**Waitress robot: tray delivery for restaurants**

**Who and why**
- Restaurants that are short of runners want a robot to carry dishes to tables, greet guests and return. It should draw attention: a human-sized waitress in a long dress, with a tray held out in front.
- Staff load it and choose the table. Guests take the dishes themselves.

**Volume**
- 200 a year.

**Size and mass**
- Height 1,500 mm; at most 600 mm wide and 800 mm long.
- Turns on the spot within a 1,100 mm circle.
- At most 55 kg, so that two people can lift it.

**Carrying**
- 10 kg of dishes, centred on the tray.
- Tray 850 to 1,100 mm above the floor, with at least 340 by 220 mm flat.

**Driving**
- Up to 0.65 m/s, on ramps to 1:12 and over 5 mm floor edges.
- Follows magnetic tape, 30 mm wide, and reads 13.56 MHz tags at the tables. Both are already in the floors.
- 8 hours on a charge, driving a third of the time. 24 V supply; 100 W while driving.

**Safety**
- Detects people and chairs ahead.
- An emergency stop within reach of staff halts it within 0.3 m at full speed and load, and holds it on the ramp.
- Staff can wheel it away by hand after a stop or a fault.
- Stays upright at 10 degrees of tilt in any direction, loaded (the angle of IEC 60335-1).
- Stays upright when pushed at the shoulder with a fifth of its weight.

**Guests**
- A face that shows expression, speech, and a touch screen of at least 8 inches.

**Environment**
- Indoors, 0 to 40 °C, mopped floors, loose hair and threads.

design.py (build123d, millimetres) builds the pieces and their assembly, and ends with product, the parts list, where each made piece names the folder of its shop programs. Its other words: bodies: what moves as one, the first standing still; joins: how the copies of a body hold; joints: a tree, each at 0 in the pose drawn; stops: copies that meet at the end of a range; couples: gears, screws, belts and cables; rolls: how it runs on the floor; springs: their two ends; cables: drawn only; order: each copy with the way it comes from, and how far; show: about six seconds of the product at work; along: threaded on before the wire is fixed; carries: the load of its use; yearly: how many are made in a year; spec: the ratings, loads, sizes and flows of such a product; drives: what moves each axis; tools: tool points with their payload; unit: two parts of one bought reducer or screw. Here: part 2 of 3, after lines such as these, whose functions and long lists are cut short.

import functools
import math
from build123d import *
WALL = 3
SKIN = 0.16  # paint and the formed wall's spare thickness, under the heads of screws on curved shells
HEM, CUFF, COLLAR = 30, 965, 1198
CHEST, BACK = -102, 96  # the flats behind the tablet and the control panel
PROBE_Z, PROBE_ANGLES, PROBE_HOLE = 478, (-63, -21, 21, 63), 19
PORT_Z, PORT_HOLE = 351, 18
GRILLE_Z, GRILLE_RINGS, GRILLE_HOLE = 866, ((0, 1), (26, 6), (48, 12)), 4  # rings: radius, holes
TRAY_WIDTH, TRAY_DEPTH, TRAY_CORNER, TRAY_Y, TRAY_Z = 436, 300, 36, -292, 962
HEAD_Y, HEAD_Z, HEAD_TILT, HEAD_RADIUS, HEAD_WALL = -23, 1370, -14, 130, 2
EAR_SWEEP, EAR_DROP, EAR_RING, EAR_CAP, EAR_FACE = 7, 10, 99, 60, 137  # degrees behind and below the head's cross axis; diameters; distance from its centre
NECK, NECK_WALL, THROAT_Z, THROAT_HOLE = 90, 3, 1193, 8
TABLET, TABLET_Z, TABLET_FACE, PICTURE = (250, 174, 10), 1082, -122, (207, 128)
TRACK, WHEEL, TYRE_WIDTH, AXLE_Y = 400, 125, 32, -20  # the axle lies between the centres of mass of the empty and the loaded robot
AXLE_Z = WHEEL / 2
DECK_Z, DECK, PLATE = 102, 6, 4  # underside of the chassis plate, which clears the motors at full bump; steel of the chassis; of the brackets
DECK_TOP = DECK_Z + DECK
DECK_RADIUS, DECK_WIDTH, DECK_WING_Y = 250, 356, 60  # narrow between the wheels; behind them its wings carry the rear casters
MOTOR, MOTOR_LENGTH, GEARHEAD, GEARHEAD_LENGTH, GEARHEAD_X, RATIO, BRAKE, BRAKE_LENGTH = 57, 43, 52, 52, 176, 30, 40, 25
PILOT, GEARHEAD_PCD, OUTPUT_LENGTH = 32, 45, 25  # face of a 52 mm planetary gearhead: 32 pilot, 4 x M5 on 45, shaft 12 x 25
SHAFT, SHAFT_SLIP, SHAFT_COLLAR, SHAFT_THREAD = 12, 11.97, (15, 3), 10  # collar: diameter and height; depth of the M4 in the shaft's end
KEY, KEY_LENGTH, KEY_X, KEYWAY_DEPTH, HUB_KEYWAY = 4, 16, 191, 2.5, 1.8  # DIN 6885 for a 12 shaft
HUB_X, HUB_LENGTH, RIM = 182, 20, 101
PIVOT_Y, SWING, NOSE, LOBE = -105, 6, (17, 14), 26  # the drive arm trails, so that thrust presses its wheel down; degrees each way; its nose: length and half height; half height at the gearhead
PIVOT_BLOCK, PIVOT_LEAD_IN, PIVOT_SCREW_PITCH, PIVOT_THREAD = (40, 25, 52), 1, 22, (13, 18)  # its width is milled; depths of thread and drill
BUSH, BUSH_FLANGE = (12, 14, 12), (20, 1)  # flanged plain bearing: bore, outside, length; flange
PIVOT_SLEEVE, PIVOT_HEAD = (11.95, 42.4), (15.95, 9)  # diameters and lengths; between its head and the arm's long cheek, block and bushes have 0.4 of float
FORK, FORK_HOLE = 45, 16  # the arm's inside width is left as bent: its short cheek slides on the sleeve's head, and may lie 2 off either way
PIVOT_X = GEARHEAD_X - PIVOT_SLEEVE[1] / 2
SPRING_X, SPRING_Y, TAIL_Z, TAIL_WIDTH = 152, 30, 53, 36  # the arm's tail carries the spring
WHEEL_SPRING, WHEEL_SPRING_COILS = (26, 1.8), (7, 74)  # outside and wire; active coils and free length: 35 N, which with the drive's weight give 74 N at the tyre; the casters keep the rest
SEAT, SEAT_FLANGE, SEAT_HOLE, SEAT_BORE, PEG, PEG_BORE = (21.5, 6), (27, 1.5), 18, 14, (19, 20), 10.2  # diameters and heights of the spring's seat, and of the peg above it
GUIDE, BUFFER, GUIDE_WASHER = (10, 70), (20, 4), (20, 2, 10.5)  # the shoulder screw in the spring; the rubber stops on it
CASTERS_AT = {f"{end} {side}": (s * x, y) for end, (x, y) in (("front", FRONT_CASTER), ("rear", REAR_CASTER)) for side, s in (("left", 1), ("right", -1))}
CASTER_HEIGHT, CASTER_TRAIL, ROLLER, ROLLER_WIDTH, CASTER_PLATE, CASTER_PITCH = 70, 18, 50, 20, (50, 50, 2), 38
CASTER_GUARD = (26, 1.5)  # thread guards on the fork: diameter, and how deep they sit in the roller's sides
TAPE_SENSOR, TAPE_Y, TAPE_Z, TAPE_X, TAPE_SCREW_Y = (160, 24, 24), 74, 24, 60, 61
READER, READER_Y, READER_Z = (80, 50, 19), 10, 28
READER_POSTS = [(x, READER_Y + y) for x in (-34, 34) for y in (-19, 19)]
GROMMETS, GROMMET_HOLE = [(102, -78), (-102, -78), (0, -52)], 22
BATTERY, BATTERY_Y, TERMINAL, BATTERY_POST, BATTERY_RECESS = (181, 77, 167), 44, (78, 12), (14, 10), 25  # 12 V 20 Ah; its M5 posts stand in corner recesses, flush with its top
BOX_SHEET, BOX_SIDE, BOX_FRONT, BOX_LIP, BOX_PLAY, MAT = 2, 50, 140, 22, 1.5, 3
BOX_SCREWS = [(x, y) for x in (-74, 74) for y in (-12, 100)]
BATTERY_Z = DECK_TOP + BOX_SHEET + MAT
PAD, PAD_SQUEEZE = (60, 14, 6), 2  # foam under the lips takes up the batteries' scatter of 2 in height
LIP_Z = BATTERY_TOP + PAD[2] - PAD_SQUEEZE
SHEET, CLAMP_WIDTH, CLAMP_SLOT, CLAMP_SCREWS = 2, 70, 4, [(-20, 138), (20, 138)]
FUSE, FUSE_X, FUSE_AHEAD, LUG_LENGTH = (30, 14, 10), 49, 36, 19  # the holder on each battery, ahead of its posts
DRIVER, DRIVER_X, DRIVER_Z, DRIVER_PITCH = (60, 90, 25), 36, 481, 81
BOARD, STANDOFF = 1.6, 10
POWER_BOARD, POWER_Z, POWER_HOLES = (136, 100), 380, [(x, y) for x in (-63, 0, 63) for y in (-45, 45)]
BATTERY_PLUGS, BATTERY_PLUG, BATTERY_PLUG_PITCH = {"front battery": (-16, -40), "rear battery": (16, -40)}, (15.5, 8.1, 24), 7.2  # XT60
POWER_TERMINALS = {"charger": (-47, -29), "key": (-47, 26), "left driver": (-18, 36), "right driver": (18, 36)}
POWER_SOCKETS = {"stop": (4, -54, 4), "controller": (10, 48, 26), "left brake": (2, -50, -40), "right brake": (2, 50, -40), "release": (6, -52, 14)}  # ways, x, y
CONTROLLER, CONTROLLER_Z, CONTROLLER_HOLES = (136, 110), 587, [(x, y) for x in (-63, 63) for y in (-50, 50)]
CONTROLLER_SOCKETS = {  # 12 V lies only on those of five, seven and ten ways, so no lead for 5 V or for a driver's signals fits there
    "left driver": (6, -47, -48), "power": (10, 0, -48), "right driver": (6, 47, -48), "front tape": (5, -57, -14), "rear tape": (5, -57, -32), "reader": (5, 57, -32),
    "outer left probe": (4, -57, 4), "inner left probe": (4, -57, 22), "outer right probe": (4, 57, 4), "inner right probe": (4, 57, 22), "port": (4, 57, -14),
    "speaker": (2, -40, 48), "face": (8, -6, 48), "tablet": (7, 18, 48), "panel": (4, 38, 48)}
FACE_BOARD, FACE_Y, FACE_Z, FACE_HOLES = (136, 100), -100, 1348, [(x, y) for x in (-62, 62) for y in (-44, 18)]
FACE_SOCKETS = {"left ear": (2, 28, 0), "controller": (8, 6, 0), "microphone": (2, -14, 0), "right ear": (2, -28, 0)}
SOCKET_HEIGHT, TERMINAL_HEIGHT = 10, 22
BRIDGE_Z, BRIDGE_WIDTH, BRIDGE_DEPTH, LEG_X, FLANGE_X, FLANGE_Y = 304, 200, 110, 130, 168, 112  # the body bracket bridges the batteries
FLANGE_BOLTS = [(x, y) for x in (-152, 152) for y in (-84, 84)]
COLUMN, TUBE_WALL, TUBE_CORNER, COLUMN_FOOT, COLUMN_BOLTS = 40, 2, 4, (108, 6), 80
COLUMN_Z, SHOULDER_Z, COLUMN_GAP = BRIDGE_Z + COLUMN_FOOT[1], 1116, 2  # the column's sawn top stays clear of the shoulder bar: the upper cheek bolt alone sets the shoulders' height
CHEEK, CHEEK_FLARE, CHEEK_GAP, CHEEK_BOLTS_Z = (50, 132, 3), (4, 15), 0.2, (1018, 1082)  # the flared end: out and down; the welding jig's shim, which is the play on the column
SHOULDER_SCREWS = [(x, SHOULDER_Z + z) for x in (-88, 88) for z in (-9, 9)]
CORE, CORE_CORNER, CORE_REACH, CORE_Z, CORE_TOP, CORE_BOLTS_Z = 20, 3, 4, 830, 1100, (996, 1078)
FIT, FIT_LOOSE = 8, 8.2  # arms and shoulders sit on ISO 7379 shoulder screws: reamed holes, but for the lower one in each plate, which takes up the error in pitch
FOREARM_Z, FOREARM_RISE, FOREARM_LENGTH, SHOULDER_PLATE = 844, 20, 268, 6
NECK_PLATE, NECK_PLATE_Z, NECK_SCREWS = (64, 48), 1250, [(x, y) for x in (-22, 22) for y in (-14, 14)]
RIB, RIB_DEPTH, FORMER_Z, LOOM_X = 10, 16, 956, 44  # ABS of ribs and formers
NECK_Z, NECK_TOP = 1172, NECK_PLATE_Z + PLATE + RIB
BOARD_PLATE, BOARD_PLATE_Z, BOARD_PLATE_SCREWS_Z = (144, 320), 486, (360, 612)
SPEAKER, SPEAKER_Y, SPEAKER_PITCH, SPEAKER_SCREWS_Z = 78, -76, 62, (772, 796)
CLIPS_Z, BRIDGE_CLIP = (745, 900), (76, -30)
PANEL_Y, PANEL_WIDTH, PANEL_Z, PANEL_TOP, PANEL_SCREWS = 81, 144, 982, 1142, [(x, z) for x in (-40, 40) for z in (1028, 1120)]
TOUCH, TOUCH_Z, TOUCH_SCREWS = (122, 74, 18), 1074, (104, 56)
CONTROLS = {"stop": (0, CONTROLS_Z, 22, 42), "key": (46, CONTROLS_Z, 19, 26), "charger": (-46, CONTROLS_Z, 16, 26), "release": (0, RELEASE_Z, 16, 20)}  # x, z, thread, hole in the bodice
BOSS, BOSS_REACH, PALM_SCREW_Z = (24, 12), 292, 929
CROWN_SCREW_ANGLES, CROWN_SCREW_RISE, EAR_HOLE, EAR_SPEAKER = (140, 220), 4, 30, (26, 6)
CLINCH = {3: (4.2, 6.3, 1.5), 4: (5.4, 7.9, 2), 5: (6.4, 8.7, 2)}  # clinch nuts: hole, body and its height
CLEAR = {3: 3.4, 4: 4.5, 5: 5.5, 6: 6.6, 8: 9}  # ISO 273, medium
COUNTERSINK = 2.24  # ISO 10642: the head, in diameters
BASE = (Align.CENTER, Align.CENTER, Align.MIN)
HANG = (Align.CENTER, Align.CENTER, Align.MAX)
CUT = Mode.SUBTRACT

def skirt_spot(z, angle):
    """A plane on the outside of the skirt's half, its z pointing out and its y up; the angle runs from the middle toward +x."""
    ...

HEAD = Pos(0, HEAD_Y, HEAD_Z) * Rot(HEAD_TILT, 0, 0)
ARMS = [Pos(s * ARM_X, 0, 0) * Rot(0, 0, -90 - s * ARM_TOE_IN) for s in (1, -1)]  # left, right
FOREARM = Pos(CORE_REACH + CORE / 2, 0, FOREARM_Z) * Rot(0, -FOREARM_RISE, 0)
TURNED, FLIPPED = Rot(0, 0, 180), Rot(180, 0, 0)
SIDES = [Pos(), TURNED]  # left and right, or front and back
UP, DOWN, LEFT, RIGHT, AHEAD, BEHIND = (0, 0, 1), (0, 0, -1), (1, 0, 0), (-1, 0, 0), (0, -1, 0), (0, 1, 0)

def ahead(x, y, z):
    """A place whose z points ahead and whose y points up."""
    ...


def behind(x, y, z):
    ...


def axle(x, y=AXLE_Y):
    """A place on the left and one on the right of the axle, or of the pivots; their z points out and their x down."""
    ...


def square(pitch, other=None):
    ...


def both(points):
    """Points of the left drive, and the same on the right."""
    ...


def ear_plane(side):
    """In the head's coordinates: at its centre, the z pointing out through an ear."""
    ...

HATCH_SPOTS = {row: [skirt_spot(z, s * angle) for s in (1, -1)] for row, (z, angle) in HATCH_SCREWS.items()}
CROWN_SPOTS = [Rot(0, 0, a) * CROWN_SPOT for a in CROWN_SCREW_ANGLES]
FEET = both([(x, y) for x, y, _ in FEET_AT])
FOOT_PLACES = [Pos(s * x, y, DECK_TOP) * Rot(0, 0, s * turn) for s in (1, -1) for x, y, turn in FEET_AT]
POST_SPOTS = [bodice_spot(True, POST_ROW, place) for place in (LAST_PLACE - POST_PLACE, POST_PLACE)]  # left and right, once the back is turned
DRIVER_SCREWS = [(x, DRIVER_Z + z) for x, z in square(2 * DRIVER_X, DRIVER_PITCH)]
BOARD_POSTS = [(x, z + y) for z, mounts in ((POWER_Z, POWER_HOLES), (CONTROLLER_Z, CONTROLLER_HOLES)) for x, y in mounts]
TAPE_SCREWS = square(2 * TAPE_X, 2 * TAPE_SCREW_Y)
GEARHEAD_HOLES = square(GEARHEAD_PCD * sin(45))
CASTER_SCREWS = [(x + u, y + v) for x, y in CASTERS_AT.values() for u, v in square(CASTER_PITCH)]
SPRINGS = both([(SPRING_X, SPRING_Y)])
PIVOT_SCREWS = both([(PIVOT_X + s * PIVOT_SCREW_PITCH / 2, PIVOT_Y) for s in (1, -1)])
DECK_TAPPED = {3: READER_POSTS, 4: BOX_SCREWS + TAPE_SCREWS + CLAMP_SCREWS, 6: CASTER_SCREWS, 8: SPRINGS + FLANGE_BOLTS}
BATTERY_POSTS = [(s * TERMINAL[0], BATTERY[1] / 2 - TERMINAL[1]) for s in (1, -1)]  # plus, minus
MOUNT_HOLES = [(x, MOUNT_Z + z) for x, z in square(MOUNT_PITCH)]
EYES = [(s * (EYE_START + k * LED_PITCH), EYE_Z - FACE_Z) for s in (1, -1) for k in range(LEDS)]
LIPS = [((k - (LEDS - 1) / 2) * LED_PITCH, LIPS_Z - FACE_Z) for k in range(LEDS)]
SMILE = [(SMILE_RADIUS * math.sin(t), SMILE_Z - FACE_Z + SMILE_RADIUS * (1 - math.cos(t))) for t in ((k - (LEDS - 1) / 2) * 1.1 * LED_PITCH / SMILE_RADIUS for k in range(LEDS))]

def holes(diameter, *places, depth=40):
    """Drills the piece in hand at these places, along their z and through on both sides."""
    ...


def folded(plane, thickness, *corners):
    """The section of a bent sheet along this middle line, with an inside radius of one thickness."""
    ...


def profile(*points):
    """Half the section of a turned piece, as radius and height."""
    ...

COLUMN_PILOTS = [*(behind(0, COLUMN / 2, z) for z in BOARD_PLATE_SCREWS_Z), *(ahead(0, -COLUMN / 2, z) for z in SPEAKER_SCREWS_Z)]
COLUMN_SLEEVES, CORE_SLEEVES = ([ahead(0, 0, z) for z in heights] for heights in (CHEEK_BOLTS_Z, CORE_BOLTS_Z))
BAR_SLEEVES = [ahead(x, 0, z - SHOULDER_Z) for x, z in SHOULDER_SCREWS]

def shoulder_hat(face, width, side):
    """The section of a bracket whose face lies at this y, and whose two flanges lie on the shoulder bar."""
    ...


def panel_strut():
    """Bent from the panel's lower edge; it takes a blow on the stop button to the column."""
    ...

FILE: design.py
def make_control_panel():
    high = SHOULDER_Z + 19
    with BuildPart() as panel:
        extrude(shoulder_hat(PANEL_Y, PANEL_WIDTH, 1), PANEL_TOP, dir=UP)
        with BuildSketch(Plane.YZ):
            Polygon((PANEL_Y, PANEL_Z), (PANEL_Y, PANEL_TOP), (PANEL_Y - 16, PANEL_TOP), (30, high), (0, high), (0, SHOULDER_Z - 19), (30, SHOULDER_Z - 19), (PANEL_Y - 16, PANEL_Z), align=None)
        extrude(amount=120, both=True, mode=Mode.INTERSECT)
        add(panel_strut())
        holes(CLEAR[5], *(behind(x, COLUMN / 2, z) for x, z in SHOULDER_SCREWS), depth=10)
        holes(7.1, *(behind(x, PANEL_Y, z) for x, z in PANEL_SCREWS), depth=10)  # M4 clinch standoffs
        holes(CLEAR[3], *(behind(x, PANEL_Y, TOUCH_Z + z) for x, z in square(*TOUCH_SCREWS)), depth=10)
        holes(20, behind(-30, PANEL_Y, TOUCH_Z), depth=10)  # the touch panel's plug
        for x, z, thread, _ in CONTROLS.values():
            holes(thread + 0.3, behind(x, PANEL_Y, z), depth=10)  # the stop button's is 22.3, to IEC 60947-5-1
    return panel.part


def make_board_plate():
    """Carries power board, drivers and controller behind the hatch, and spreads the drivers' heat."""
    with BuildPart() as plate:
        with BuildSketch():
            with Locations((0, BOARD_PLATE_Z)):
                RectangleRounded(*BOARD_PLATE, 6)
        extrude(amount=SHEET)
        holes(4.2, *BOARD_POSTS)  # M3 clinch standoffs
        holes(CLINCH[4][0], *DRIVER_SCREWS)
        holes(CLEAR[4], *((0, z) for z in BOARD_PLATE_SCREWS_Z))
    return plate.part


def make_speaker_bracket():
    foot, face, step = -(COLUMN + SHEET) / 2, SPEAKER_Y + SHEET / 2, GRILLE_Z - 54
    with BuildPart() as bracket:
        extrude(folded(Plane.YZ, SHEET, (foot, SPEAKER_SCREWS_Z[0] - 10), (foot, step), (face, step), (face, GRILLE_Z + 43)), 43, both=True)
        fillet(bracket.edges().filter_by(Axis.Y).group_by(Axis.Z)[0] + bracket.edges().filter_by(Axis.Y).group_by(Axis.Z)[-1], 8)
        holes(68, ahead(0, face, GRILLE_Z), depth=10)
        holes(CLINCH[3][0], *(ahead(x, face, GRILLE_Z + z) for x, z in square(SPEAKER_PITCH)), depth=10)
        holes(CLEAR[4], *(ahead(0, foot, z) for z in SPEAKER_SCREWS_Z), depth=10)
    return bracket.part


# ---------------------------------------------------------------- chassis and battery box
def make_chassis_plate():
    with BuildPart() as plate:
        with BuildSketch() as outline:
            Circle(DECK_RADIUS)
            with Locations(*both([((DECK_WIDTH + DECK_RADIUS) / 2, DECK_WING_Y)])):
                Rectangle(DECK_RADIUS, 2 * DECK_RADIUS, align=(Align.CENTER, Align.MAX), mode=CUT)
            fillet(outline.vertices(), 20)
            for size, places in (*DECK_TAPPED.items(), (CLEAR[6], FEET), (GROMMET_HOLE, GROMMETS)):
                with Locations(*places):
                    Circle(size / 2, mode=CUT)
        extrude(amount=DECK)
        with Locations(*((x, y, DECK) for x, y in PIVOT_SCREWS)):
            CounterSinkHole(CLEAR[6] / 2, COUNTERSINK * 6 / 2, counter_sink_angle=90)  # the cones square the pivot blocks
    return plate.part


def make_caster_riser():
    """Makes up the height between a caster and the chassis plate; the caster's screws pass through it."""
    with BuildPart() as riser:
        Box(*CASTER_PLATE[:2], DECK_Z - CASTER_HEIGHT, align=BASE)
        holes(CLEAR[6], *square(CASTER_PITCH), depth=DECK_Z)
    return riser.part


def make_battery_box():
    x, front, back = BATTERY[0] / 2 + BOX_PLAY + BOX_SHEET / 2, BATTERY_Y - BATTERY[1] - BOX_SHEET / 2, BATTERY_Y + BATTERY[1] - 4
    floor, lip = DECK_TOP + BOX_SHEET / 2, LIP_Z + BOX_SHEET / 2
    with BuildPart() as box:
        sides = folded(Plane.XZ.offset(-back), BOX_SHEET, (-x, floor + BOX_SIDE), (-x, floor), (x, floor), (x, floor + BOX_SIDE))
        extrude(sides, back - front - 8, dir=AHEAD)
        extrude(folded(Plane.YZ, BOX_SHEET, (front + 9, floor), (front, floor), (front, lip), (front + BOX_LIP, lip)), BOX_FRONT / 2, both=True)
        holes(CLEAR[4], *((x, y, floor) for x, y in BOX_SCREWS))
    return box.part


def make_battery_mat():
    with BuildPart() as mat:
        with BuildSketch():
            RectangleRounded(BATTERY[0] - 4, 2 * BATTERY[1] - 16, 4)
        extrude(amount=MAT)
        holes(10, *((x, y - BATTERY_Y) for x, y in BOX_SCREWS))
    return mat.part


def make_battery_clamp():
    back, foot, lip = BATTERY_Y + BATTERY[1] + SHEET / 2, DECK_TOP + SHEET / 2, LIP_Z + SHEET / 2
    with BuildPart() as clamp:
        extrude(folded(Plane.YZ, SHEET, (back - BOX_LIP, lip), (back, lip), (back, foot), (CLAMP_SCREWS[0][1] + 10, foot)), CLAMP_WIDTH / 2, both=True)
        with BuildSketch(Plane.XY.offset(DECK_TOP)):
            with Locations(*CLAMP_SCREWS):
                SlotCenterToCenter(CLAMP_SLOT, CLEAR[4], rotation=90)  # it is pushed up to the batteries
        extrude(amount=SHEET, mode=CUT)
    return clamp.part


def make_sensor_bracket():
    """The slot sets the tape sensor's height."""
    upright, top = TAPE_Y - SHEET / 2, DECK_Z - SHEET / 2
    with BuildPart() as bracket:
        extrude(folded(Plane.YZ, SHEET, (TAPE_SCREW_Y - 9, top), (upright, top), (upright, TAPE_Z - 2)), 12, both=True)
        holes(CLEAR[4], (0, TAPE_SCREW_Y, top))
        with BuildSketch(Plane.XZ.offset(-TAPE_Y)):
            with Locations((0, TAPE_Z + TAPE_SENSOR[2] / 2)):
                SlotCenterToCenter(10, CLEAR[4], rotation=90)
        extrude(amount=SHEET, mode=CUT)
    return bracket.part


# ---------------------------------------------------------------- sprung wheel drives
def make_left_drive_arm():
    """A fork round the pivot block. Its long cheek carries the gearmotor, and the tail that the spring presses down."""
    cheek, inner, web = GEARHEAD_X + PLATE / 2, GEARHEAD_X - FORK - PLATE / 2, PIVOT_Y - NOSE[0] - PLATE / 2
    end, tail, root = SPRING_Y + TAIL_WIDTH / 2, TAIL_Z + PLATE / 2, TAIL_Z + 2.5 * PLATE
    with BuildPart() as arm:
        extrude(folded(Plane.XY.offset(AXLE_Z), PLATE, (inner, PIVOT_Y + NOSE[1]), (inner, web), (cheek, web), (cheek, end)), LOBE, both=True)
        with BuildSketch(Plane.YZ) as outline:
            upper, lower = ([(web - PLATE, AXLE_Z + s * NOSE[1]), (PIVOT_Y + NOSE[0], AXLE_Z + s * NOSE[1]), (AXLE_Y - LOBE, AXLE_Z + s * LOBE), (AXLE_Y + LOBE, AXLE_Z + s * LOBE)] for s in (1, -1))
            Polygon(*lower, (AXLE_Y + LOBE, root), (end, root), (end, root + 3 * PLATE), *upper[::-1], align=None)
            fillet(outline.vertices().filter_by(lambda v: abs(v.X - AXLE_Y - LOBE) < 1), PLATE)
        extrude(amount=TRACK, mode=Mode.INTERSECT)
        extrude(folded(Plane.XZ.offset(-end), PLATE, (cheek, root + 1), (cheek, tail), (SPRING_X - TAIL_WIDTH / 2, tail)), TAIL_WIDTH, dir=AHEAD)
        holes(PILOT, axle(cheek)[0], depth=10)
        holes(CLEAR[5], *(axle(cheek)[0] * Pos(x, y) for x, y in GEARHEAD_HOLES), depth=10)
        holes(FIT_LOOSE, axle(cheek, PIVOT_Y)[0], depth=10)
        with Locations(axle(inner - PLATE / 2, PIVOT_Y)[0] * FLIPPED):
            CounterSinkHole(FORK_HOLE / 2, FORK_HOLE / 2 + 0.5, 2 * PLATE, counter_sink_angle=90)
        holes(SEAT_HOLE, (SPRING_X, SPRING_Y, tail), depth=10)
    return arm.part


def make_right_drive_arm():
    with BuildPart() as arm:
        add(make_left_drive_arm())
        mirror(about=Plane.YZ, mode=Mode.REPLACE)
    return arm.part


def make_pivot_block():
    """0 is the middle of the face under the chassis plate."""
    with BuildPart() as block_:
        Box(*PIVOT_BLOCK, align=HANG)
        chamfer(block_.edges().filter_by(Axis.Y).group_by(Axis.Z)[0], PIVOT_LEAD_IN)
        holes(BUSH[1], Pos(0, 0, AXLE_Z - DECK_Z) * Rot(0, 90, 0), depth=FORK)
        chamfer(block_.edges().filter_by(GeomType.CIRCLE), 0.5)
        with GridLocations(PIVOT_SCREW_PITCH, 0, 2, 1):
            Cylinder(3, PIVOT_THREAD[0], align=HANG, mode=CUT)  # M6
            Cylinder(2.5, PIVOT_THREAD[1], align=HANG, mode=CUT)
    return block_.part


def make_pivot_sleeve():
    """The bolt clamps it to the arm's long cheek alone; its head lies in the short cheek, and it turns in the block's two bushes."""
    with BuildPart() as sleeve_:
        Cylinder(PIVOT_SLEEVE[0] / 2, PIVOT_SLEEVE[1])
        with Locations((0, 0, -PIVOT_SLEEVE[1] / 2)):
            Cylinder(PIVOT_HEAD[0] / 2, PIVOT_HEAD[1], align=HANG)
        tip, shoulder, end = sleeve_.edges().filter_by(GeomType.CIRCLE).group_by(Axis.Z, reverse=True)
        chamfer([*tip, shoulder.sort_by(SortBy.RADIUS)[-1], *end], 0.4)
        holes(FIT_LOOSE, (0, 0), depth=2 * FORK)
    return sleeve_.part


SPRING_Z = TAIL_Z + PLATE + SEAT_FLANGE[1]
WHEEL_SPRING_LENGTH = DECK_Z - SEAT_FLANGE[1] - SPRING_Z


def make_wheel_spring():
    outside, wire = WHEEL_SPRING
    with BuildPart() as spring:
        Cylinder(outside / 2, WHEEL_SPRING_LENGTH, align=BASE)
        Cylinder(outside / 2 - wire, WHEEL_SPRING_LENGTH, align=BASE, mode=CUT)
    return spring.part


def seat_outline():
    """The flange that a spring's end lies on, and the boss that centres it."""
    return [(SEAT_FLANGE[0] / 2, 0), (SEAT_FLANGE[0] / 2, SEAT_FLANGE[1]), (SEAT[0] / 2, SEAT_FLANGE[1]), (SEAT[0] / 2, SEAT[1] - 1), (PEG[0] / 2, SEAT[1])]


def make_spring_seat():
    """Pressed into the arm's tail; its bore leaves the guide screw room for the swing."""
    spigot = SEAT_HOLE / 2 + 0.04
    with BuildPart() as seat:
        revolve(profile((SEAT_BORE / 2, -PLATE), (spigot - 0.4, -PLATE), (spigot, 0.4 - PLATE), (spigot, 0), *seat_outline(), (SEAT_BORE / 2, SEAT[1])), Axis.Z)
    return seat.part


def make_spring_peg():
    """Centres the spring under the chassis plate, and backs the upper buffer."""
    bore = PEG_BORE / 2
    with BuildPart() as peg:
        revolve(profile((bore, 0), *seat_outline(), (PEG[0] / 2, PEG[1]), (bore, PEG[1])), Axis.Z)
    return peg.part


def make_hair_guard():
    """Spaces the wheel from the shaft's collar; its rim runs close in the arm's bore."""
    length, bore, rim = HUB_X - GEARHEAD_X - SHAFT_COLLAR[1], SHAFT / 2 + 0.05, PILOT / 2 - 0.5
    with BuildPart() as guard:
        revolve(profile((bore, 0), (rim - 0.3, 0), (rim, 0.3), (rim, length), (bore, length)), Axis.Z)
    return guard.part


# ---------------------------------------------------------------- circuit boards
def bare_board(size, mounts):
    with BuildPart() as board:
        with BuildSketch():
            RectangleRounded(*size, 3)
        extrude(amount=BOARD)
        holes(3.2, *mounts)
    return board.part


def make_power_board():
    with BuildPart() as board:
        add(bare_board(POWER_BOARD, POWER_HOLES))
        holes(4.5, *((x + s * BATTERY_PLUG_PITCH / 2, y) for x, y in BATTERY_PLUGS.values() for s in (1, -1)))  # the XT60's pins
    return board.part


def make_controller_board():
    return bare_board(CONTROLLER, CONTROLLER_HOLES)


def make_face_board():
    return bare_board(FACE_BOARD, FACE_HOLES)


# ---------------------------------------------------------------- bought units
def make_drive_motor():
    """The gearmotor's parts share one frame: z along the axle, 0 at the gearhead's face."""
    back = -GEARHEAD_LENGTH - MOTOR_LENGTH
    with BuildPart() as motor:
        revolve(profile((0, back), (MOTOR / 2 - 2, back), (MOTOR / 2, back + 2), (MOTOR / 2, -GEARHEAD_LENGTH), (4.03, -GEARHEAD_LENGTH), (4.03, back + 36),
                        (14, back + 36), (14, back + 9), (4.03, back + 9), (4.03, back + 3), (0, back + 3)), Axis.Z)
    return motor.part


def make_motor_brake():
    """On the motor's rear shaft: springs close it, and its coil holds it open."""
    with BuildPart() as brake:
        with Locations((0, 0, -GEARHEAD_LENGTH - MOTOR_LENGTH)):
            Cylinder(BRAKE / 2, BRAKE_LENGTH, align=HANG)
        chamfer(brake.edges().sort_by(Axis.Z)[0], 1.5)
    return brake.part


def make_drive_rotor():
    back = -GEARHEAD_LENGTH - MOTOR_LENGTH
    with BuildPart() as rotor:
        revolve(profile((0, back + 3.5), (4, back + 3.5), (4, back + 9.2), (13.5, back + 9.2), (13.5, back + 35.8), (4, back + 35.8), (4, -32), (0, -32)), Axis.Z)
    return rotor.part


def make_gearhead():
    with BuildPart() as gearhead:
        revolve(profile((21, -GEARHEAD_LENGTH), (GEARHEAD / 2, -GEARHEAD_LENGTH), (GEARHEAD / 2, -1), (GEARHEAD / 2 - 1, 0), (PILOT / 2 - 0.02, 0), (PILOT / 2 - 0.02, 2),
                        (PILOT / 2 - 0.5, 2.5), (SHAFT_COLLAR[0] / 2 + 0.03, 2.5), (SHAFT_COLLAR[0] / 2 + 0.03, -16), (21, -16)), Axis.Z)
        with Locations(*GEARHEAD_HOLES):
            Cylinder(2.5, 10, align=HANG, mode=CUT)
    return gearhead.part


def make_gearhead_output():
    r, collar = SHAFT_SLIP / 2, SHAFT_COLLAR[0] / 2
    with BuildPart() as output:
        revolve(profile((0, -31.5), (4.5, -31.5), (4.5, -GEARHEAD_LENGTH + 0.2), (20.5, -GEARHEAD_LENGTH + 0.2), (20.5, -16.2), (collar, -16.2), (collar, SHAFT_COLLAR[1]), (r, SHAFT_COLLAR[1]),
                        (r, OUTPUT_LENGTH - 0.8), (r - 0.8, OUTPUT_LENGTH), (0, OUTPUT_LENGTH)), Axis.Z)
        with BuildSketch(Plane((SHAFT / 2 - KEYWAY_DEPTH, 0, KEY_X - GEARHEAD_X), UP, LEFT)):
            SlotOverall(KEY_LENGTH, KEY)
        extrude(amount=KEY, mode=CUT)
        with Locations((0, 0, OUTPUT_LENGTH)):
            Cylinder(2, SHAFT_THREAD, align=HANG, mode=CUT)
    return output.part


def make_key():
    with BuildPart() as key:
        with BuildSketch():
            SlotOverall(KEY_LENGTH, KEY)
        extrude(amount=KEY)
    return key.part


def make_wheel_hub():
    near, far = (TRACK - TYRE_WIDTH) / 2 - HUB_X, (TRACK + TYRE_WIDTH) / 2 - HUB_X
    with BuildPart() as hub:
        revolve(profile((0, 0), (15, 0), (17, 10), (RIM / 2 - 5, 10), (RIM / 2 - 4, near), (RIM / 2, near), (RIM / 2, far), (RIM / 2 - 4, far), (RIM / 2 - 5, 16),
                        (17, 16), (15, HUB_LENGTH), (0, HUB_LENGTH)), Axis.Z)
        with BuildSketch():
            Circle(SHAFT / 2)
            Rectangle(SHAFT / 2 + HUB_KEYWAY, KEY, align=(Align.MIN, Align.CENTER))
            with PolarLocations(31, 6):
                Circle(9)
        extrude(amount=HUB_LENGTH, mode=CUT)
    return hub.part


def make_tyre():
    with BuildPart() as tyre:
        Cylinder(WHEEL / 2, TYRE_WIDTH)
        fillet(tyre.edges().filter_by(GeomType.CIRCLE), 5)
        holes(RIM, (0, 0))
    return tyre.part


ROLLER_AT = (0, CASTER_TRAIL, ROLLER / 2 - CASTER_HEIGHT)


def make_caster_plate():
    """The caster's parts share one frame, with 0 in the middle of the plate's top."""
    with BuildPart() as plate:
        with BuildSketch():
            RectangleRounded(*CASTER_PLATE[:2], 5)
        extrude(amount=-CASTER_PLATE[2])
        revolve(profile((0, -1), (17, -1), (17, -7.5), (5, -7.5), (5, -12.1), (8, -12.1), (8, -14), (0, -14)), Axis.Z)
        holes(CLEAR[6], *square(CASTER_PITCH))
    return plate.part


def make_caster_fork():
    _, y, z = ROLLER_AT
    with BuildPart() as fork:
        with BuildSketch(Plane.YZ):
            Polygon((-12, -11), (-12, -18), (y - 5, z - 7), (y + 7, z - 7), (y + 7, z + 7), (12, -11), align=None)
        extrude(amount=ROLLER_WIDTH / 2 + 2.5, both=True)
        Box(ROLLER_WIDTH + 0.6, 100, 200, mode=CUT)
        revolve(profile((5.05, -7.55), (18, -7.55), (18, -12), (5.05, -12)), Axis.Z)
        with Locations(Pos(ROLLER_AT) * Rot(0, 90, 0)):
            Cylinder(3, ROLLER_WIDTH + 5.6)
        with Locations(*(Pos(ROLLER_AT) * Rot(0, turn, 0) * Pos(0, 0, ROLLER_WIDTH / 2 - CASTER_GUARD[1]) for turn in (90, -90))):
            Cylinder(CASTER_GUARD[0] / 2, CASTER_GUARD[1] + 0.5, align=BASE)  # thread guards
    return fork.part


def make_caster_roller():
    with BuildPart() as roller:
        Cylinder(ROLLER / 2, ROLLER_WIDTH)
        fillet(roller.edges().filter_by(GeomType.CIRCLE), 4)
        holes(6.1, (0, 0))
        with Locations((0, 0, ROLLER_WIDTH / 2), (0, 0, -ROLLER_WIDTH / 2)):
            Cylinder(CASTER_GUARD[0] / 2 + 0.5, 2 * (CASTER_GUARD[1] + 0.5), mode=CUT)  # room for the thread guards
    return roller.part


def make_pivot_bush():
    """0 is the underside of its flange. It is sold oversize, for an H7 bore."""
    bore, outside, flange = BUSH[0] / 2, BUSH[1] / 2 + 0.04, BUSH_FLANGE[0] / 2
    tip = BUSH_FLANGE[1] - BUSH[2]
    with BuildPart() as bush:
        revolve(profile((bore, tip), (outside - 0.3, tip), (outside, tip + 0.5), (outside, 0), (flange, 0), (flange, BUSH_FLANGE[1]), (bore + 0.4, BUSH_FLANGE[1]), (bore, BUSH_FLANGE[1] - 0.4)), Axis.Z)
    return bush.part


def make_battery_pad():
    with BuildPart() as pad:
        Box(*PAD, align=HANG)
    return pad.part


def make_battery():
    with BuildPart() as battery:
        Box(*BATTERY, align=BASE)
        fillet(battery.edges().filter_by(Axis.Z) + battery.edges().group_by(Axis.Z)[-1], 3)
        with Locations(*((x, y, BATTERY[2]) for x, y in BATTERY_POSTS)):
            Box(BATTERY_RECESS, BATTERY_RECESS, BATTERY_POST[1], align=HANG, mode=CUT)
            Cylinder(BATTERY_POST[0] / 2, BATTERY_POST[1], align=HANG)
            Cylinder(2.5, 10, align=HANG, mode=CUT)
    return battery.part


def make_pole_boot():
    """It grips the post, and covers bolt and lug."""
    r = BATTERY_POST[0] / 2
    with BuildPart() as boot:
        Cylinder(r + 1.5, 14)
        with Locations((0, 0, 0.2)):
            Box(9, LUG_LENGTH + 2, 6.8, align=(Align.CENTER, Align.MIN, Align.MIN))
        with Locations((0, 0, 5.5)):
            Cylinder(r - 0.15, 14, align=HANG, mode=CUT)
            Box(6, LUG_LENGTH + 2, 6, align=(Align.CENTER, Align.MIN, Align.MAX), mode=CUT)
    return boot.part


def make_ring_lug():
    with BuildPart() as lug:
        with BuildSketch():
            Circle(5)
            Rectangle(5, 12, align=(Align.CENTER, Align.MIN))
            Circle(2.65, mode=CUT)
        extrude(amount=1)
        with Locations(behind(0, LUG_LENGTH, 2.5)):
            Cylinder(2.5, 10, align=HANG)
    return lug.part


DRIVER_TERMINALS = {"signals": (0, 28), "motor": (0, 0), "supply": (0, -28)}


def make_motor_driver():
    with BuildPart() as driver:
        Box(*DRIVER[:2], 2, align=BASE)
        Box(DRIVER[0], DRIVER_PITCH - 11, DRIVER[2], align=BASE)
        holes(CLEAR[4], (0, DRIVER_PITCH / 2), (0, -DRIVER_PITCH / 2))
        with Locations(*((x, y, DRIVER[2]) for x, y in DRIVER_TERMINALS.values())):
            Box(36, 9, 8, align=BASE)
    return driver.part


def make_fuse_holder():
    with BuildPart() as holder:
        Box(*FUSE, align=BASE)
        fillet(holder.edges().group_by(Axis.Z)[-1], 2)
    return holder.part


def make_tape_sensor():
    with BuildPart() as sensor:
        Box(*TAPE_SENSOR, align=(Align.CENTER, Align.MIN, Align.CENTER))
        chamfer(sensor.edges().filter_by(Axis.X), 1.5)
        with Locations(ahead(-TAPE_X, 0, 0), ahead(TAPE_X, 0, 0)):
            Cylinder(2, 8, align=HANG, mode=CUT)
    return sensor.part


def make_tag_reader():
    with BuildPart() as reader:
        Box(*READER, align=BASE)
        fillet(reader.edges().filter_by(Axis.Z), 4)
        holes(CLEAR[3], *((x, y - READER_Y) for x, y in READER_POSTS), depth=60)
    return reader.part


PROBE, PROBE_FACE, PROBE_SEAT, PROBE_LENGTH, PORT_LENGTH = 15, 22.5, 0.8, 18, 32


def make_probe():
    """Its rim lies on the sleeve's flange; a groove parts the sunk membrane from it."""
    r = PROBE / 2
    with BuildPart() as probe:
        revolve(profile((0, -PROBE_LENGTH), (r - 1, -PROBE_LENGTH), (r, 2 - PROBE_LENGTH), (r, PROBE_SEAT), (PROBE_FACE / 2, PROBE_SEAT), (PROBE_FACE / 2, 2), (0, 2)), Axis.Z)
        fillet(probe.edges().sort_by(Axis.Z)[-1], 0.8)
        revolve(profile((0, 1.7), (r - 1, 1.7), (r - 1, 1.2), (r, 1.2), (r, 2), (0, 2)), Axis.Z, mode=CUT)
    return probe.part

def make_probe_sleeve():
    """Its flange lies on the skirt, and its lip springs out behind the wall."""
    bore, seat, lip, flange = PROBE / 2 - 0.3, PROBE_HOLE / 2, -WALL - 0.9, PROBE_FACE / 2 - 0.3
    with BuildPart() as sleeve_:
        revolve(profile((bore, -8), (seat - 0.5, -8), (seat + 0.7, lip), (seat, lip), (seat, 0), (flange, 0), (flange, PROBE_SEAT), (bore, PROBE_SEAT)), Axis.Z)
    return sleeve_.part


def make_port_sensor():
    with BuildPart() as sensor:
        revolve(profile((0, -PORT_LENGTH), (PORT_HOLE / 2, -PORT_LENGTH), (PORT_HOLE / 2, 0), (10.5, 0), (10.5, 1), (8, 1.5), (8, 0), (0, 0)), Axis.Z)
    return sensor.part


def make_panel_nut(thread):
    with BuildPart() as nut:
        with BuildSketch():
            RegularPolygon(thread / 2 + 2.5, 6, major_radius=False)
            Circle(thread / 2, mode=CUT)
        extrude(amount=4)
    return nut.part


CONTROL_DEPTH = {"stop": 40, "key": 30, "charger": 18, "release": 30}
CONTROL_THREADS = {name: thread for name, (_, _, thread, _) in CONTROLS.items()}


def make_stop_button():
    r = CONTROL_THREADS["stop"] / 2
    with BuildPart() as button:
        revolve(profile((0, -CONTROL_DEPTH["stop"]), (r, -CONTROL_DEPTH["stop"]), (r, 0), (15, 0), (15, 14), (9, 14), (9, 22), (20, 24), (20, 33), (0, 33)), Axis.Z)
        fillet(button.edges().sort_by(Axis.Z)[-1], 6)
    return button.part


def make_key_switch():
    r = CONTROL_THREADS["key"] / 2
    with BuildPart() as switch:
        revolve(profile((0, -CONTROL_DEPTH["key"]), (r, -CONTROL_DEPTH["key"]), (r, 0), (12, 0), (12, 14), (10, 16), (0, 16)), Axis.Z)
        with Locations((0, 0, 16)):
            Box(2, 9, 24, mode=CUT)
    return switch.part


def make_charging_socket():
    r = CONTROL_THREADS["charger"] / 2
    with BuildPart() as socket:
        revolve(profile((0, -CONTROL_DEPTH["charger"]), (r, -CONTROL_DEPTH["charger"]), (r, 0), (12, 0), (12, 14), (6.5, 14), (6.5, 2), (0, 2)), Axis.Z)
        with PolarLocations(3.2, 2):
            Cylinder(1.2, 10, align=BASE)
    return socket.part


def make_release_button():
    """Its cap lies sunk in the collar, so that leaning on the robot doesn't press it."""
    r, back = CONTROL_THREADS["release"] / 2, -CONTROL_DEPTH["release"]
    with BuildPart() as button:
        revolve(profile((0, back), (r, back), (r, 0), (9, 0), (9, 14), (8, 15), (6.5, 15), (6.5, 11), (6, 11), (6, 13.5), (0, 13.5)), Axis.Z)
    return button.part


def make_tablet():
    """The tablet's parts share one frame, with 0 in the middle of its glass."""
    with BuildPart() as tablet:
        with BuildSketch():
            RectangleRounded(*TABLET[:2], 7)
        extrude(amount=-TABLET[2])
        fillet(tablet.edges().group_by(Axis.Z)[0], 4)
        with BuildSketch():
            RectangleRounded(TABLET[0] - 4, TABLET[1] - 4, 5)
        extrude(amount=-1.5, mode=CUT)
        with Locations(*((x, z - TABLET_Z, -TABLET[2]) for x, z in MOUNT_HOLES)):
            Cylinder(2, 6.5, align=BASE, mode=CUT)
    return tablet.part


def make_tablet_bezel():
    with BuildPart() as bezel:
        with BuildSketch():
            RectangleRounded(TABLET[0] - 4, TABLET[1] - 4, 5)
            Rectangle(*PICTURE, mode=CUT)
        extrude(amount=-1.5)
        with BuildSketch():
            with Locations((0, TABLET[1] / 2 - 11)):
                Circle(2.5)  # camera
            with Locations((TABLET[0] / 2 - 11, -16)):
                SlotOverall(16, 6, rotation=90)  # home key
        extrude(amount=-0.6, mode=CUT)
    return bezel.part


def make_display(width, height):
    with BuildPart() as display:
        Box(width, height, 1.5, align=HANG)
    return display.part


TOUCH_PICTURE = (96, 54)


def make_touch_panel():
    with BuildPart() as panel:
        with BuildSketch():
            RectangleRounded(*TOUCH[:2], 6)
        extrude(amount=TOUCH[2])
        chamfer(panel.edges().group_by(Axis.Z)[-1], 1.5)
        with Locations((0, 0, TOUCH[2])):
            Box(*TOUCH_PICTURE, 1.5, align=HANG, mode=CUT)
        with Locations(*square(*TOUCH_SCREWS)):
            Cylinder(1.5, 8, align=BASE, mode=CUT)
    return panel.part


SPEAKER_DEPTH = 28


def make_speaker():
    with BuildPart() as speaker:
        with BuildSketch():
            RectangleRounded(SPEAKER, SPEAKER, 8)
        extrude(amount=2)
        revolve(profile((0, -SPEAKER_DEPTH), (22, -SPEAKER_DEPTH), (22, -16), (33, -3), (33, 0), (0, 0)), Axis.Z)
        revolve(profile((0, -7), (10, -10), (32, 2), (0, 2)), Axis.Z, mode=CUT)
        holes(CLEAR[3], *square(SPEAKER_PITCH))
    return speaker.part


def make_disc(diameter, height, bore=0):
    """Washers, spacers, buffers, bearing rings and round capsules."""
    with BuildPart() as disc:
        Cylinder(diameter / 2, height, align=BASE)
        if bore:
            Cylinder(bore / 2, height, align=BASE, mode=CUT)
    return disc.part


def make_led():
    with BuildPart() as led:
        Cylinder(1.9, 3, align=BASE)
        fillet(led.edges().sort_by(Axis.Z)[-1], 1.5)
    return led.part


def make_plug(ways):
    """A JST XH header with its keyed plug, pitch 2.5."""
    with BuildPart() as plug:
        Box(2.5 * ways + 2.4, 5.8, 7, align=BASE)
        Box(2.5 * ways + 0.8, 4, SOCKET_HEIGHT, align=BASE)
    return plug.part


def make_terminal():
    """A two-pole header with its keyed screw plug, pitch 5.08."""
    with BuildPart() as terminal:
        Box(12.2, 8.6, 12, align=BASE)
        Box(10.2, 8, TERMINAL_HEIGHT, align=BASE)
    return terminal.part


def make_battery_plug():
    """An XT60 header with its plug; the bevelled end keys it."""
    with BuildPart() as plug:
        Box(*BATTERY_PLUG, align=BASE)
        chamfer(plug.edges().filter_by(Axis.Z).group_by(Axis.X)[-1], 2.5)
    return plug.part


def make_grommet():
    r = GROMMET_HOLE / 2
    with BuildPart() as grommet:
        revolve(profile((r - 2, -2), (r + 2, -2), (r + 2, 0), (r, 0), (r, DECK), (r + 2, DECK), (r + 2, DECK + 2), (r - 2, DECK + 2)), Axis.Z)
    return grommet.part


def make_loom_clip():
    with BuildPart() as clip:
        Box(28, 14, 13, align=BASE)
        with Locations((0, 0, 2)):
            Box(24, 14, 9, align=BASE, mode=CUT)
    return clip.part


# ---------------------------------------------------------------- standard parts
CAP_HEADS = {3: (5.5, 2.5), 4: (7, 3), 5: (8.5, 4), 6: (10, 5), 8: (13, 6)}  # ISO 4762: head, key
BUTTON_HEADS = {3: (5.7, 1.65, 2), 4: (7.6, 2.2, 2.5), 5: (9.5, 2.75, 3), 6: (10.5, 3.3, 4)}  # ISO 7380: head, height, key
HEXAGON_HEADS = {5: (8, 3.5), 8: (13, 5.3)}  # ISO 4017: across flats, height
SHOULDER_SIZES = {8: (13, 5.5, 4, 6, 11), 10: (16, 7, 5, 8, 13)}  # ISO 7379: head, its height, key, thread, its length
LOCK_NUTS = {6: (10, 5.2, 7), 8: (13, 6.8, 9.2)}  # ISO 7040: across flats, hexagon, overall


def hexagon(across, z):
    with BuildSketch(Plane.XY.offset(z)) as outline:
        RegularPolygon(across / 2, 6, major_radius=False)
    return outline.sketch


def shank(d, length):
    return [(0, -length), (d / 2 - 0.1 * d, -length), (d / 2, 0.1 * d - length), (d / 2, 0)]


def make_cap_screw(d, length):
    head, key = CAP_HEADS[d]
    with BuildPart() as screw:
        revolve(profile(*shank(d, length), (head / 2, 0), (head / 2, 0.9 * d), (head / 2 - 0.08 * d, d), (0, d)), Axis.Z)
        extrude(hexagon(key, d), -0.55 * d, mode=CUT)
    return screw.part


def make_button_screw(d, length):
    head, height, key = BUTTON_HEADS[d]
    with BuildPart() as screw:
        with BuildSketch(Plane.XZ):
            with BuildLine():
                Polyline((0.4 * d, height), (0, height), *shank(d, length), (head / 2, 0), (head / 2, 0.15 * height))
                RadiusArc((0.4 * d, height), (head / 2, 0.15 * height), 0.65 * head)
            make_face()
        revolve(axis=Axis.Z)
        extrude(hexagon(key, height), -0.6 * height, mode=CUT)
    return screw.part


def make_hexagon_bolt(d, length):
    with BuildPart() as bolt:
        revolve(profile(*shank(d, length), (0, 0)), Axis.Z)
        extrude(hexagon(HEXAGON_HEADS[d][0], 0), HEXAGON_HEADS[d][1])
    return bolt.part


def make_countersunk_screw(d, length):
    head = COUNTERSINK * d
    with BuildPart() as screw:
        revolve(profile(*shank(d, length)[:-1], (d / 2, (d - head) / 2), (head / 2, 0), (0, 0)), Axis.Z)
        extrude(hexagon(BUTTON_HEADS[d][2], 0), -0.4 * d, mode=CUT)
    return screw.part


def make_shoulder_screw(d, length):
    head, height, key, thread_, reach = SHOULDER_SIZES[d]
    r = (d - 0.03) / 2  # f9
    with BuildPart() as screw:
        revolve(profile(*shank(thread_, length + reach)[:-1], (thread_ / 2, -length), (r, -length), (r, 0), (head / 2, 0), (head / 2, height - 0.5), (head / 2 - 0.5, height), (0, height)), Axis.Z)
        extrude(hexagon(key, height), -0.6 * height, mode=CUT)
    return screw.part


def make_tapping_screw(d, length):
    with BuildPart() as screw:
        revolve(profile((0, -length), (0.4, -length), (d / 2, 0.8 * d - length), (d / 2, 0), (4, 0), (4, 2), (2.6, 3.5), (0, 3.5)), Axis.Z)
        with Locations((0, 0, 3.5)):
            Box(4.4, 1, 3.6, mode=CUT)
            Box(1, 4.4, 3.6, mode=CUT)
    return screw.part


def make_lock_nut(d):
    across, hexagon_height, height = LOCK_NUTS[d]
    with BuildPart() as nut:
        extrude(hexagon(across, 0), hexagon_height)
        Cylinder(0.46 * across, height, align=BASE)
        holes(d, (0, 0))
    return nut.part


def make_insert(d, length):
    with BuildPart() as insert:
        Cylinder(d / 2 + 0.5, length, align=HANG)
        holes(d, (0, 0))
    return insert.part


def make_clinch_nut(d):
    hole, body, height = CLINCH[d]
    with BuildPart() as nut:
        revolve(profile((d / 2, -0.9), (hole / 2, -0.9), (hole / 2, 0), (body / 2, 0), (body / 2, height), (d / 2, height)), Axis.Z)
    return nut.part


def make_hexagon_spacer(length):
    """M3, with a 6 mm stud below and a tapped hole above."""
    with BuildPart() as spacer:
        extrude(hexagon(5.5, 0), length)
        Cylinder(1.5, 6, align=HANG)
        with Locations((0, 0, length)):
            Cylinder(1.5, 7, align=HANG, mode=CUT)
    return spacer.part


# ---------------------------------------------------------------- where each copy lies
def level(z, points, turn=Pos()):
    return [Pos(x, y, z) * turn for x, y in points]


def paired(*places):
    """Each place as given, then each turned half round to the other side."""
    return [side * place for side in SIDES for place in places]


def around(place, points, z=0):
    return [place * Pos(x, y, z) for x, y in points]


def lifted(places, z, turn=Pos()):
    return [place * Pos(0, 0, z) * turn for place in places]


HERE, ACROSS = [Pos()], Rot(0, 90, 0)
GEARMOTORS = axle(GEARHEAD_X)
KEY_SEAT = Pos(SHAFT / 2 - KEYWAY_DEPTH, 0, 0) * ACROSS
CASTERS = level(CASTER_HEIGHT, CASTERS_AT.values())
WHEEL_WASHER, LOCK_WASHER, NUT_WASHER = (20, 2, 4.3), (7, 0.5, 4.3), (12, 1.6, 6.4)  # outside, thickness, bore
WHEEL_ENDS = axle(HUB_X + HUB_LENGTH)
PIVOTS = axle(PIVOT_X, PIVOT_Y)
GUIDE_Z = DECK_Z - GUIDE[1]
BATTERIES = level(BATTERY_Z, [(0, BATTERY_Y + s * BATTERY[1] / 2) for s in (-1, 1)])
POLES = [pole * TURNED for battery in BATTERIES for pole in around(battery, BATTERY_POSTS, BATTERY[2])]
FUSES = [battery * Pos(FUSE_X, BATTERY_POSTS[0][1] - FUSE_AHEAD, BATTERY[2]) for battery in BATTERIES]
ELECTRICS = behind(0, COLUMN / 2, 0)
POWER, BRAIN = around(ELECTRICS, [(0, POWER_Z), (0, CONTROLLER_Z)], STANDOFF)
FACE = ahead(0, FACE_Y, FACE_Z)
SCREEN = ahead(0, TABLET_FACE, TABLET_Z)
TOUCH_PLACE = behind(0, PANEL_Y, TOUCH_Z)
CONTROL_PLACES = {name: behind(x, PANEL_Y, z) for name, (x, z, _, _) in CONTROLS.items()}
PROBES = [skirt_spot(PROBE_Z, a).location * Pos(0, 0, 0.1) for a in PROBE_ANGLES]
PORT = skirt_spot(PORT_Z, 0).location * Pos(0, 0, 0.35)
TABS = {row: [TURNED * spot.location for spot in spots] for row, spots in HATCH_SPOTS.items()}
EARS = [HEAD * ear_plane(s).location for s in (1, -1)]
EAR_BACKS = lifted(EARS, EAR_FACE - 5 - EAR_SPEAKER[1])
TAB_PLACES = [HEAD * spot for spot in CROWN_SPOTS]
PALMS = [arm * Pos(BOSS_REACH, 0, 0) for arm in ARMS]
OUTWARD = [arm * Pos(CORE_REACH, 0, 0) * Rot(-90 * s, 0, 0) for arm, s in zip(ARMS, (1, -1))]  # z points away from the body
CORE_BOLTS = [Pos(0, 0, z) * place for place in OUTWARD for z in CORE_BOLTS_Z]
CHEEK_BOLTS, CHEEK_FACE = [behind(0, 0, z) for z in CHEEK_BOLTS_Z], COLUMN / 2 + CHEEK_GAP + CHEEK[2]
POST_SCREWS = [TURNED * spot.location for spot in POST_SPOTS]
MICROPHONE = (THROAT_HOLE - 0.2, 6)

PLACES = {
    "Chassis plate": [Pos(0, 0, DECK_Z)], "Grommet": level(DECK_Z, GROMMETS),
    "Pivot block": level(DECK_Z, both([(PIVOT_X, PIVOT_Y)])), "Block screw": level(DECK_TOP, PIVOT_SCREWS), "Pivot sleeve": PIVOTS,
    "Pivot bush": lifted([pivot * end for pivot in PIVOTS for end in (Pos(), FLIPPED)], PIVOT_BLOCK[0] / 2),
    "Pivot bolt": lifted(PIVOTS, -PIVOT_SLEEVE[1] / 2 - PIVOT_HEAD[1], FLIPPED), "Pivot nut": axle(GEARHEAD_X + PLATE, PIVOT_Y),
    "Left drive arm": HERE, "Right drive arm": HERE, "Motor": GEARMOTORS, "Motor brake": GEARMOTORS, "Motor rotor": GEARMOTORS, "Gearhead": GEARMOTORS, "Gearhead output": GEARMOTORS,
    "Gearhead screw": [screw for face in GEARMOTORS for screw in around(face, GEARHEAD_HOLES, PLATE)],
    "Wheel key": [place * KEY_SEAT for place in axle(KEY_X)], "Hair guard": lifted(GEARMOTORS, SHAFT_COLLAR[1]),
    "Wheel hub": axle(HUB_X), "Tyre": axle(TRACK / 2), "Wheel washer": WHEEL_ENDS,
    "Lock washer": lifted(WHEEL_ENDS, WHEEL_WASHER[1]), "Wheel screw": lifted(WHEEL_ENDS, WHEEL_WASHER[1] + LOCK_WASHER[1]),
    "Spring seat": level(TAIL_Z + PLATE, SPRINGS), "Wheel spring": level(SPRING_Z, SPRINGS), "Spring peg": level(DECK_Z, SPRINGS, FLIPPED),
    "Guide screw": level(GUIDE_Z, SPRINGS, FLIPPED), "Guide washer": level(GUIDE_Z, SPRINGS), "Buffer": level(GUIDE_Z + GUIDE_WASHER[1], SPRINGS) + level(DECK_Z - PEG[1] - BUFFER[1], SPRINGS),
    "Caster riser": CASTERS, "Caster plate": CASTERS, "Caster fork": CASTERS, "Caster roller": [caster * Pos(ROLLER_AT) * ACROSS for caster in CASTERS], "Caster screw": level(CASTER_HEIGHT - CASTER_PLATE[2], CASTER_SCREWS, FLIPPED),
    "Sensor bracket": paired(Pos(-TAPE_X, 0, 0), Pos(TAPE_X, 0, 0)), "Bracket screw": level(DECK_Z - SHEET, TAPE_SCREWS, FLIPPED),
    "Tape sensor": paired(Pos(0, TAPE_Y, TAPE_Z + TAPE_SENSOR[2] / 2)), "Sensor screw": paired(*(ahead(x, TAPE_Y - SHEET, TAPE_Z + TAPE_SENSOR[2] / 2) for x in (-TAPE_X, TAPE_X))),
    "Reader spacer": level(DECK_Z, READER_POSTS, FLIPPED), "Tag reader": [Pos(0, READER_Y, READER_Z)], "Reader screw": level(READER_Z, READER_POSTS, FLIPPED),
    "Battery box": HERE, "Box screw": level(DECK_TOP + BOX_SHEET, BOX_SCREWS), "Battery mat": [Pos(0, BATTERY_Y, DECK_TOP + BOX_SHEET)],
    "Battery": BATTERIES, "Battery clamp": HERE, "Clamp screw": level(DECK_TOP + SHEET, CLAMP_SCREWS),
    "Battery pad": level(LIP_Z, [*((s * BOX_FRONT / 4, BATTERY_Y - BATTERY[1] + BOX_LIP / 2 + 1) for s in (1, -1)), (0, BATTERY_Y + BATTERY[1] - BOX_LIP / 2 - 1)]),
    "Ring lug": POLES, "Pole screw": lifted(POLES, 1), "Pole boot": POLES, "Fuse holder": FUSES,
    "Body bracket": HERE, "Flange bolt": level(DECK_TOP + PLATE, FLANGE_BOLTS), "Bridge clip": level(BRIDGE_Z, both([BRIDGE_CLIP])),
    "Column foot": [Pos(0, 0, BRIDGE_Z)], "Column": HERE, "Column sleeve": COLUMN_SLEEVES,
    "Column bolt": level(BRIDGE_Z - PLATE, square(COLUMN_BOLTS), FLIPPED), "Column nut": level(COLUMN_Z, square(COLUMN_BOLTS)),
    "Board plate": [ELECTRICS], "Board standoff": around(ELECTRICS, BOARD_POSTS), "Driver nut": lifted(around(ELECTRICS, DRIVER_SCREWS), 0, FLIPPED), "Column screw": lifted(COLUMN_PILOTS, SHEET),
    "Motor driver": around(ELECTRICS, both([(-DRIVER_X, DRIVER_Z)]), SHEET), "Unit screw": around(ELECTRICS, DRIVER_SCREWS, SHEET + 2),
    "Power board": [POWER], "Power terminal": around(POWER, POWER_TERMINALS.values(), BOARD), "Battery plug": around(POWER, BATTERY_PLUGS.values(), BOARD), "Power board screw": around(POWER, POWER_HOLES, BOARD),
    "Controller board": [BRAIN], "Controller screw": around(BRAIN, CONTROLLER_HOLES, BOARD),
    "Speaker bracket": HERE, "Speaker nut": around(behind(0, SPEAKER_Y + SHEET, GRILLE_Z), square(SPEAKER_PITCH)),
    "Speaker": [ahead(0, SPEAKER_Y, GRILLE_Z)], "Speaker screw": around(ahead(0, SPEAKER_Y, GRILLE_Z), square(SPEAKER_PITCH), 2),
    "Loom clip": paired(*(Pos(COLUMN / 2, 0, z) * Rot(0, 0, 90) * Rot(90, 0, 0) for z in CLIPS_Z)),
    "Skirt front": HERE, "Skirt back": [TURNED], "Seam rib": SIDES, "Waist former": [Pos(0, 0, FORMER_Z)],
    "Skirt foot": FOOT_PLACES, "Foot insert": level(DECK_TOP, FEET, FLIPPED), "Foot screw": level(DECK_Z, FEET, FLIPPED),
    "Probe sleeve": PROBES, "Probe": PROBES, "Port sensor": [PORT], "Port nut": lifted([PORT], -WALL - 0.9, FLIPPED),
    "Hatch": [TURNED], "Lower hatch tab": TABS["lower"], "Upper hatch tab": TABS["upper"],
    "Hatch insert": lifted(TABS["lower"] + TABS["upper"], -WALL - 0.3), "Hatch screw": lifted(TABS["lower"] + TABS["upper"], SKIN),
    "Shoulder bar": [Pos(0, 0, SHOULDER_Z)], "Cheek plate": paired(ahead(0, -COLUMN / 2 - CHEEK_GAP, 0)), "Shoulder plate": [arm * ahead(CORE_REACH, -s * (CORE + SHOULDER_PLATE) / 2, 0) for arm, s in zip(ARMS, (1, -1))],
    "Shoulder sleeve": [Pos(0, 0, SHOULDER_Z) * place for place in BAR_SLEEVES], "Neck post": [Pos(0, 0, SHOULDER_Z + COLUMN / 2)], "Neck plate": [Pos(0, 0, NECK_PLATE_Z)],
    "Cheek bolt": lifted(CHEEK_BOLTS, CHEEK_FACE), "Cheek washer": lifted(CHEEK_BOLTS, -CHEEK_FACE, FLIPPED), "Cheek nut": lifted(CHEEK_BOLTS, -CHEEK_FACE - NUT_WASHER[1], FLIPPED),
    "Upper arm core": [arm * Pos(CORE_REACH, 0, 0) for arm in ARMS], "Arm sleeve": CORE_BOLTS, "Forearm core": [arm * FOREARM for arm in ARMS], "Arm rib": lifted(ARMS, CUFF + 1),
    "Arm shell A": ARMS, "Arm shell B": ARMS, "Outer arm strip": ARMS, "Inner arm strip": ARMS, "Left hand": ARMS[:1], "Right hand": ARMS[1:],
    "Arm bolt": lifted(CORE_BOLTS, CORE / 2), "Arm washer": lifted(CORE_BOLTS, -CORE / 2 - SHOULDER_PLATE, FLIPPED), "Arm nut": lifted(CORE_BOLTS, -CORE / 2 - SHOULDER_PLATE - NUT_WASHER[1], FLIPPED),
    "Tray": [Pos(0, TRAY_Y, TRAY_Z)], "Tray boss": lifted(PALMS, TRAY_Z - BOSS[1]), "Tray insert": lifted(PALMS, TRAY_Z - BOSS[1], FLIPPED), "Tray screw": lifted(PALMS, PALM_SCREW_Z, FLIPPED),
    "Bodice front": HERE, "Screen bracket": HERE, "Clinch nut": [ahead(x, -COLUMN / 2 - SHEET, z) for x, z in SHOULDER_SCREWS],
    "Bodice rib": SIDES, "Left bodice post": HERE, "Right bodice post": HERE, "Post insert": lifted(POST_SCREWS, -WALL - 0.3), "Post screw": lifted(POST_SCREWS, SKIN), "Cuff bead A": SIDES, "Cuff bead B": SIDES,
    "Tablet spacer": [ahead(x, CHEST, z) for x, z in MOUNT_HOLES], "Tablet screw": [behind(x, CHEST + WALL + SHEET, z) for x, z in MOUNT_HOLES],
    "Tablet": [SCREEN], "Tablet bezel": [SCREEN], "Tablet display": [SCREEN],
    "Control panel": HERE, "Panel standoff": [behind(x, PANEL_Y - SHEET, z) for x, z in PANEL_SCREWS], "Shoulder screw": [behind(x, COLUMN / 2 + SHEET, z) for x, z in SHOULDER_SCREWS],
    "Touch panel": [TOUCH_PLACE], "Touch display": lifted([TOUCH_PLACE], TOUCH[2]), "Touch screw": lifted(around(TOUCH_PLACE, square(*TOUCH_SCREWS)), -SHEET, FLIPPED),
    "Stop button": [CONTROL_PLACES["stop"]], "Key switch": [CONTROL_PLACES["key"]], "Charging socket": [CONTROL_PLACES["charger"]], "Release button": [CONTROL_PLACES["release"]],
    **{f"{name.capitalize()} nut": lifted([place], -SHEET, FLIPPED) for name, place in CONTROL_PLACES.items()},
    "Bodice back": [TURNED], "Bodice screw": [behind(x, BACK, z) for x, z in PANEL_SCREWS],
    "Neck": HERE, "Neck floor": [Pos(0, 0, NECK_TOP - RIB)], "Microphone": [ahead(0, MICROPHONE[1] - NECK / 2, THROAT_Z)],
    "Jaw": [HEAD], "Visor": [HEAD], "Visor liner": [HEAD], "Crown": [HEAD], "Crown tab": TAB_PLACES, "Crown insert": lifted(TAB_PLACES, -HEAD_WALL - 0.1), "Crown screw": lifted(TAB_PLACES, SKIN),
    "Left ear": EARS[:1], "Right ear": EARS[1:], "Ear cap": lifted(EARS, EAR_FACE - 2), "Ear speaker": EAR_BACKS,
    "Face bracket": HERE, "Face standoff": around(FACE, FACE_HOLES, -STANDOFF), "Face board": [FACE], "Face screw": around(FACE, FACE_HOLES, BOARD),
    "Face LED": around(FACE, EYES + SMILE + LIPS, BOARD), "Neck screw": level(NECK_TOP + SHEET, NECK_SCREWS)}

SOCKETS = [(board, name, ways, place * Pos(x, y, 0) * face) for board, place, face, sockets in (
    ("Power board", POWER, Pos(0, 0, BOARD), POWER_SOCKETS), ("Controller board", BRAIN, Pos(0, 0, BOARD), CONTROLLER_SOCKETS), ("Face board", FACE, FLIPPED, FACE_SOCKETS))
    for name, (ways, x, y) in sockets.items()]
PLUGS = {2: "Two-way plug", 4: "Four-way plug", 5: "Five-way plug", 6: "Six-way plug", 7: "Seven-way plug", 8: "Eight-way plug", 10: "Ten-way plug"}
PLACES.update({plug: [place for _, _, n, place in SOCKETS if n == ways] for ways, plug in PLUGS.items()})


def placed(name, piece):
    return [place * piece for place in PLACES[name]]


def every(*names):
    return [f"{name}-{k + 1}" for name in names for k in range(len(PLACES[name]))]


def half(k, *names):
    """The first (0) or second (1) half of each piece's copies."""
    return [copy for name in names for copy in every(name)[k * len(PLACES[name]) // 2:(k + 1) * len(PLACES[name]) // 2]]


def plugs_on(board):
    return [f"{plug}-{k + 1}" for ways, plug in PLUGS.items() for k, owner in enumerate(b for b, _, n, _ in SOCKETS if n == ways) if owner == board]


# ---------------------------------------------------------------- what each piece is
RED, WHITE, YELLOW, MAROON, BLACK = "#c4120f paint", "#f4f2ee paint", "#f0b418 paint", "#7a1420 paint", "black paint"
STEEL, ALUMINIUM, ACETAL = "mild steel S235", "aluminium 6061-T6", "acetal (POM)"
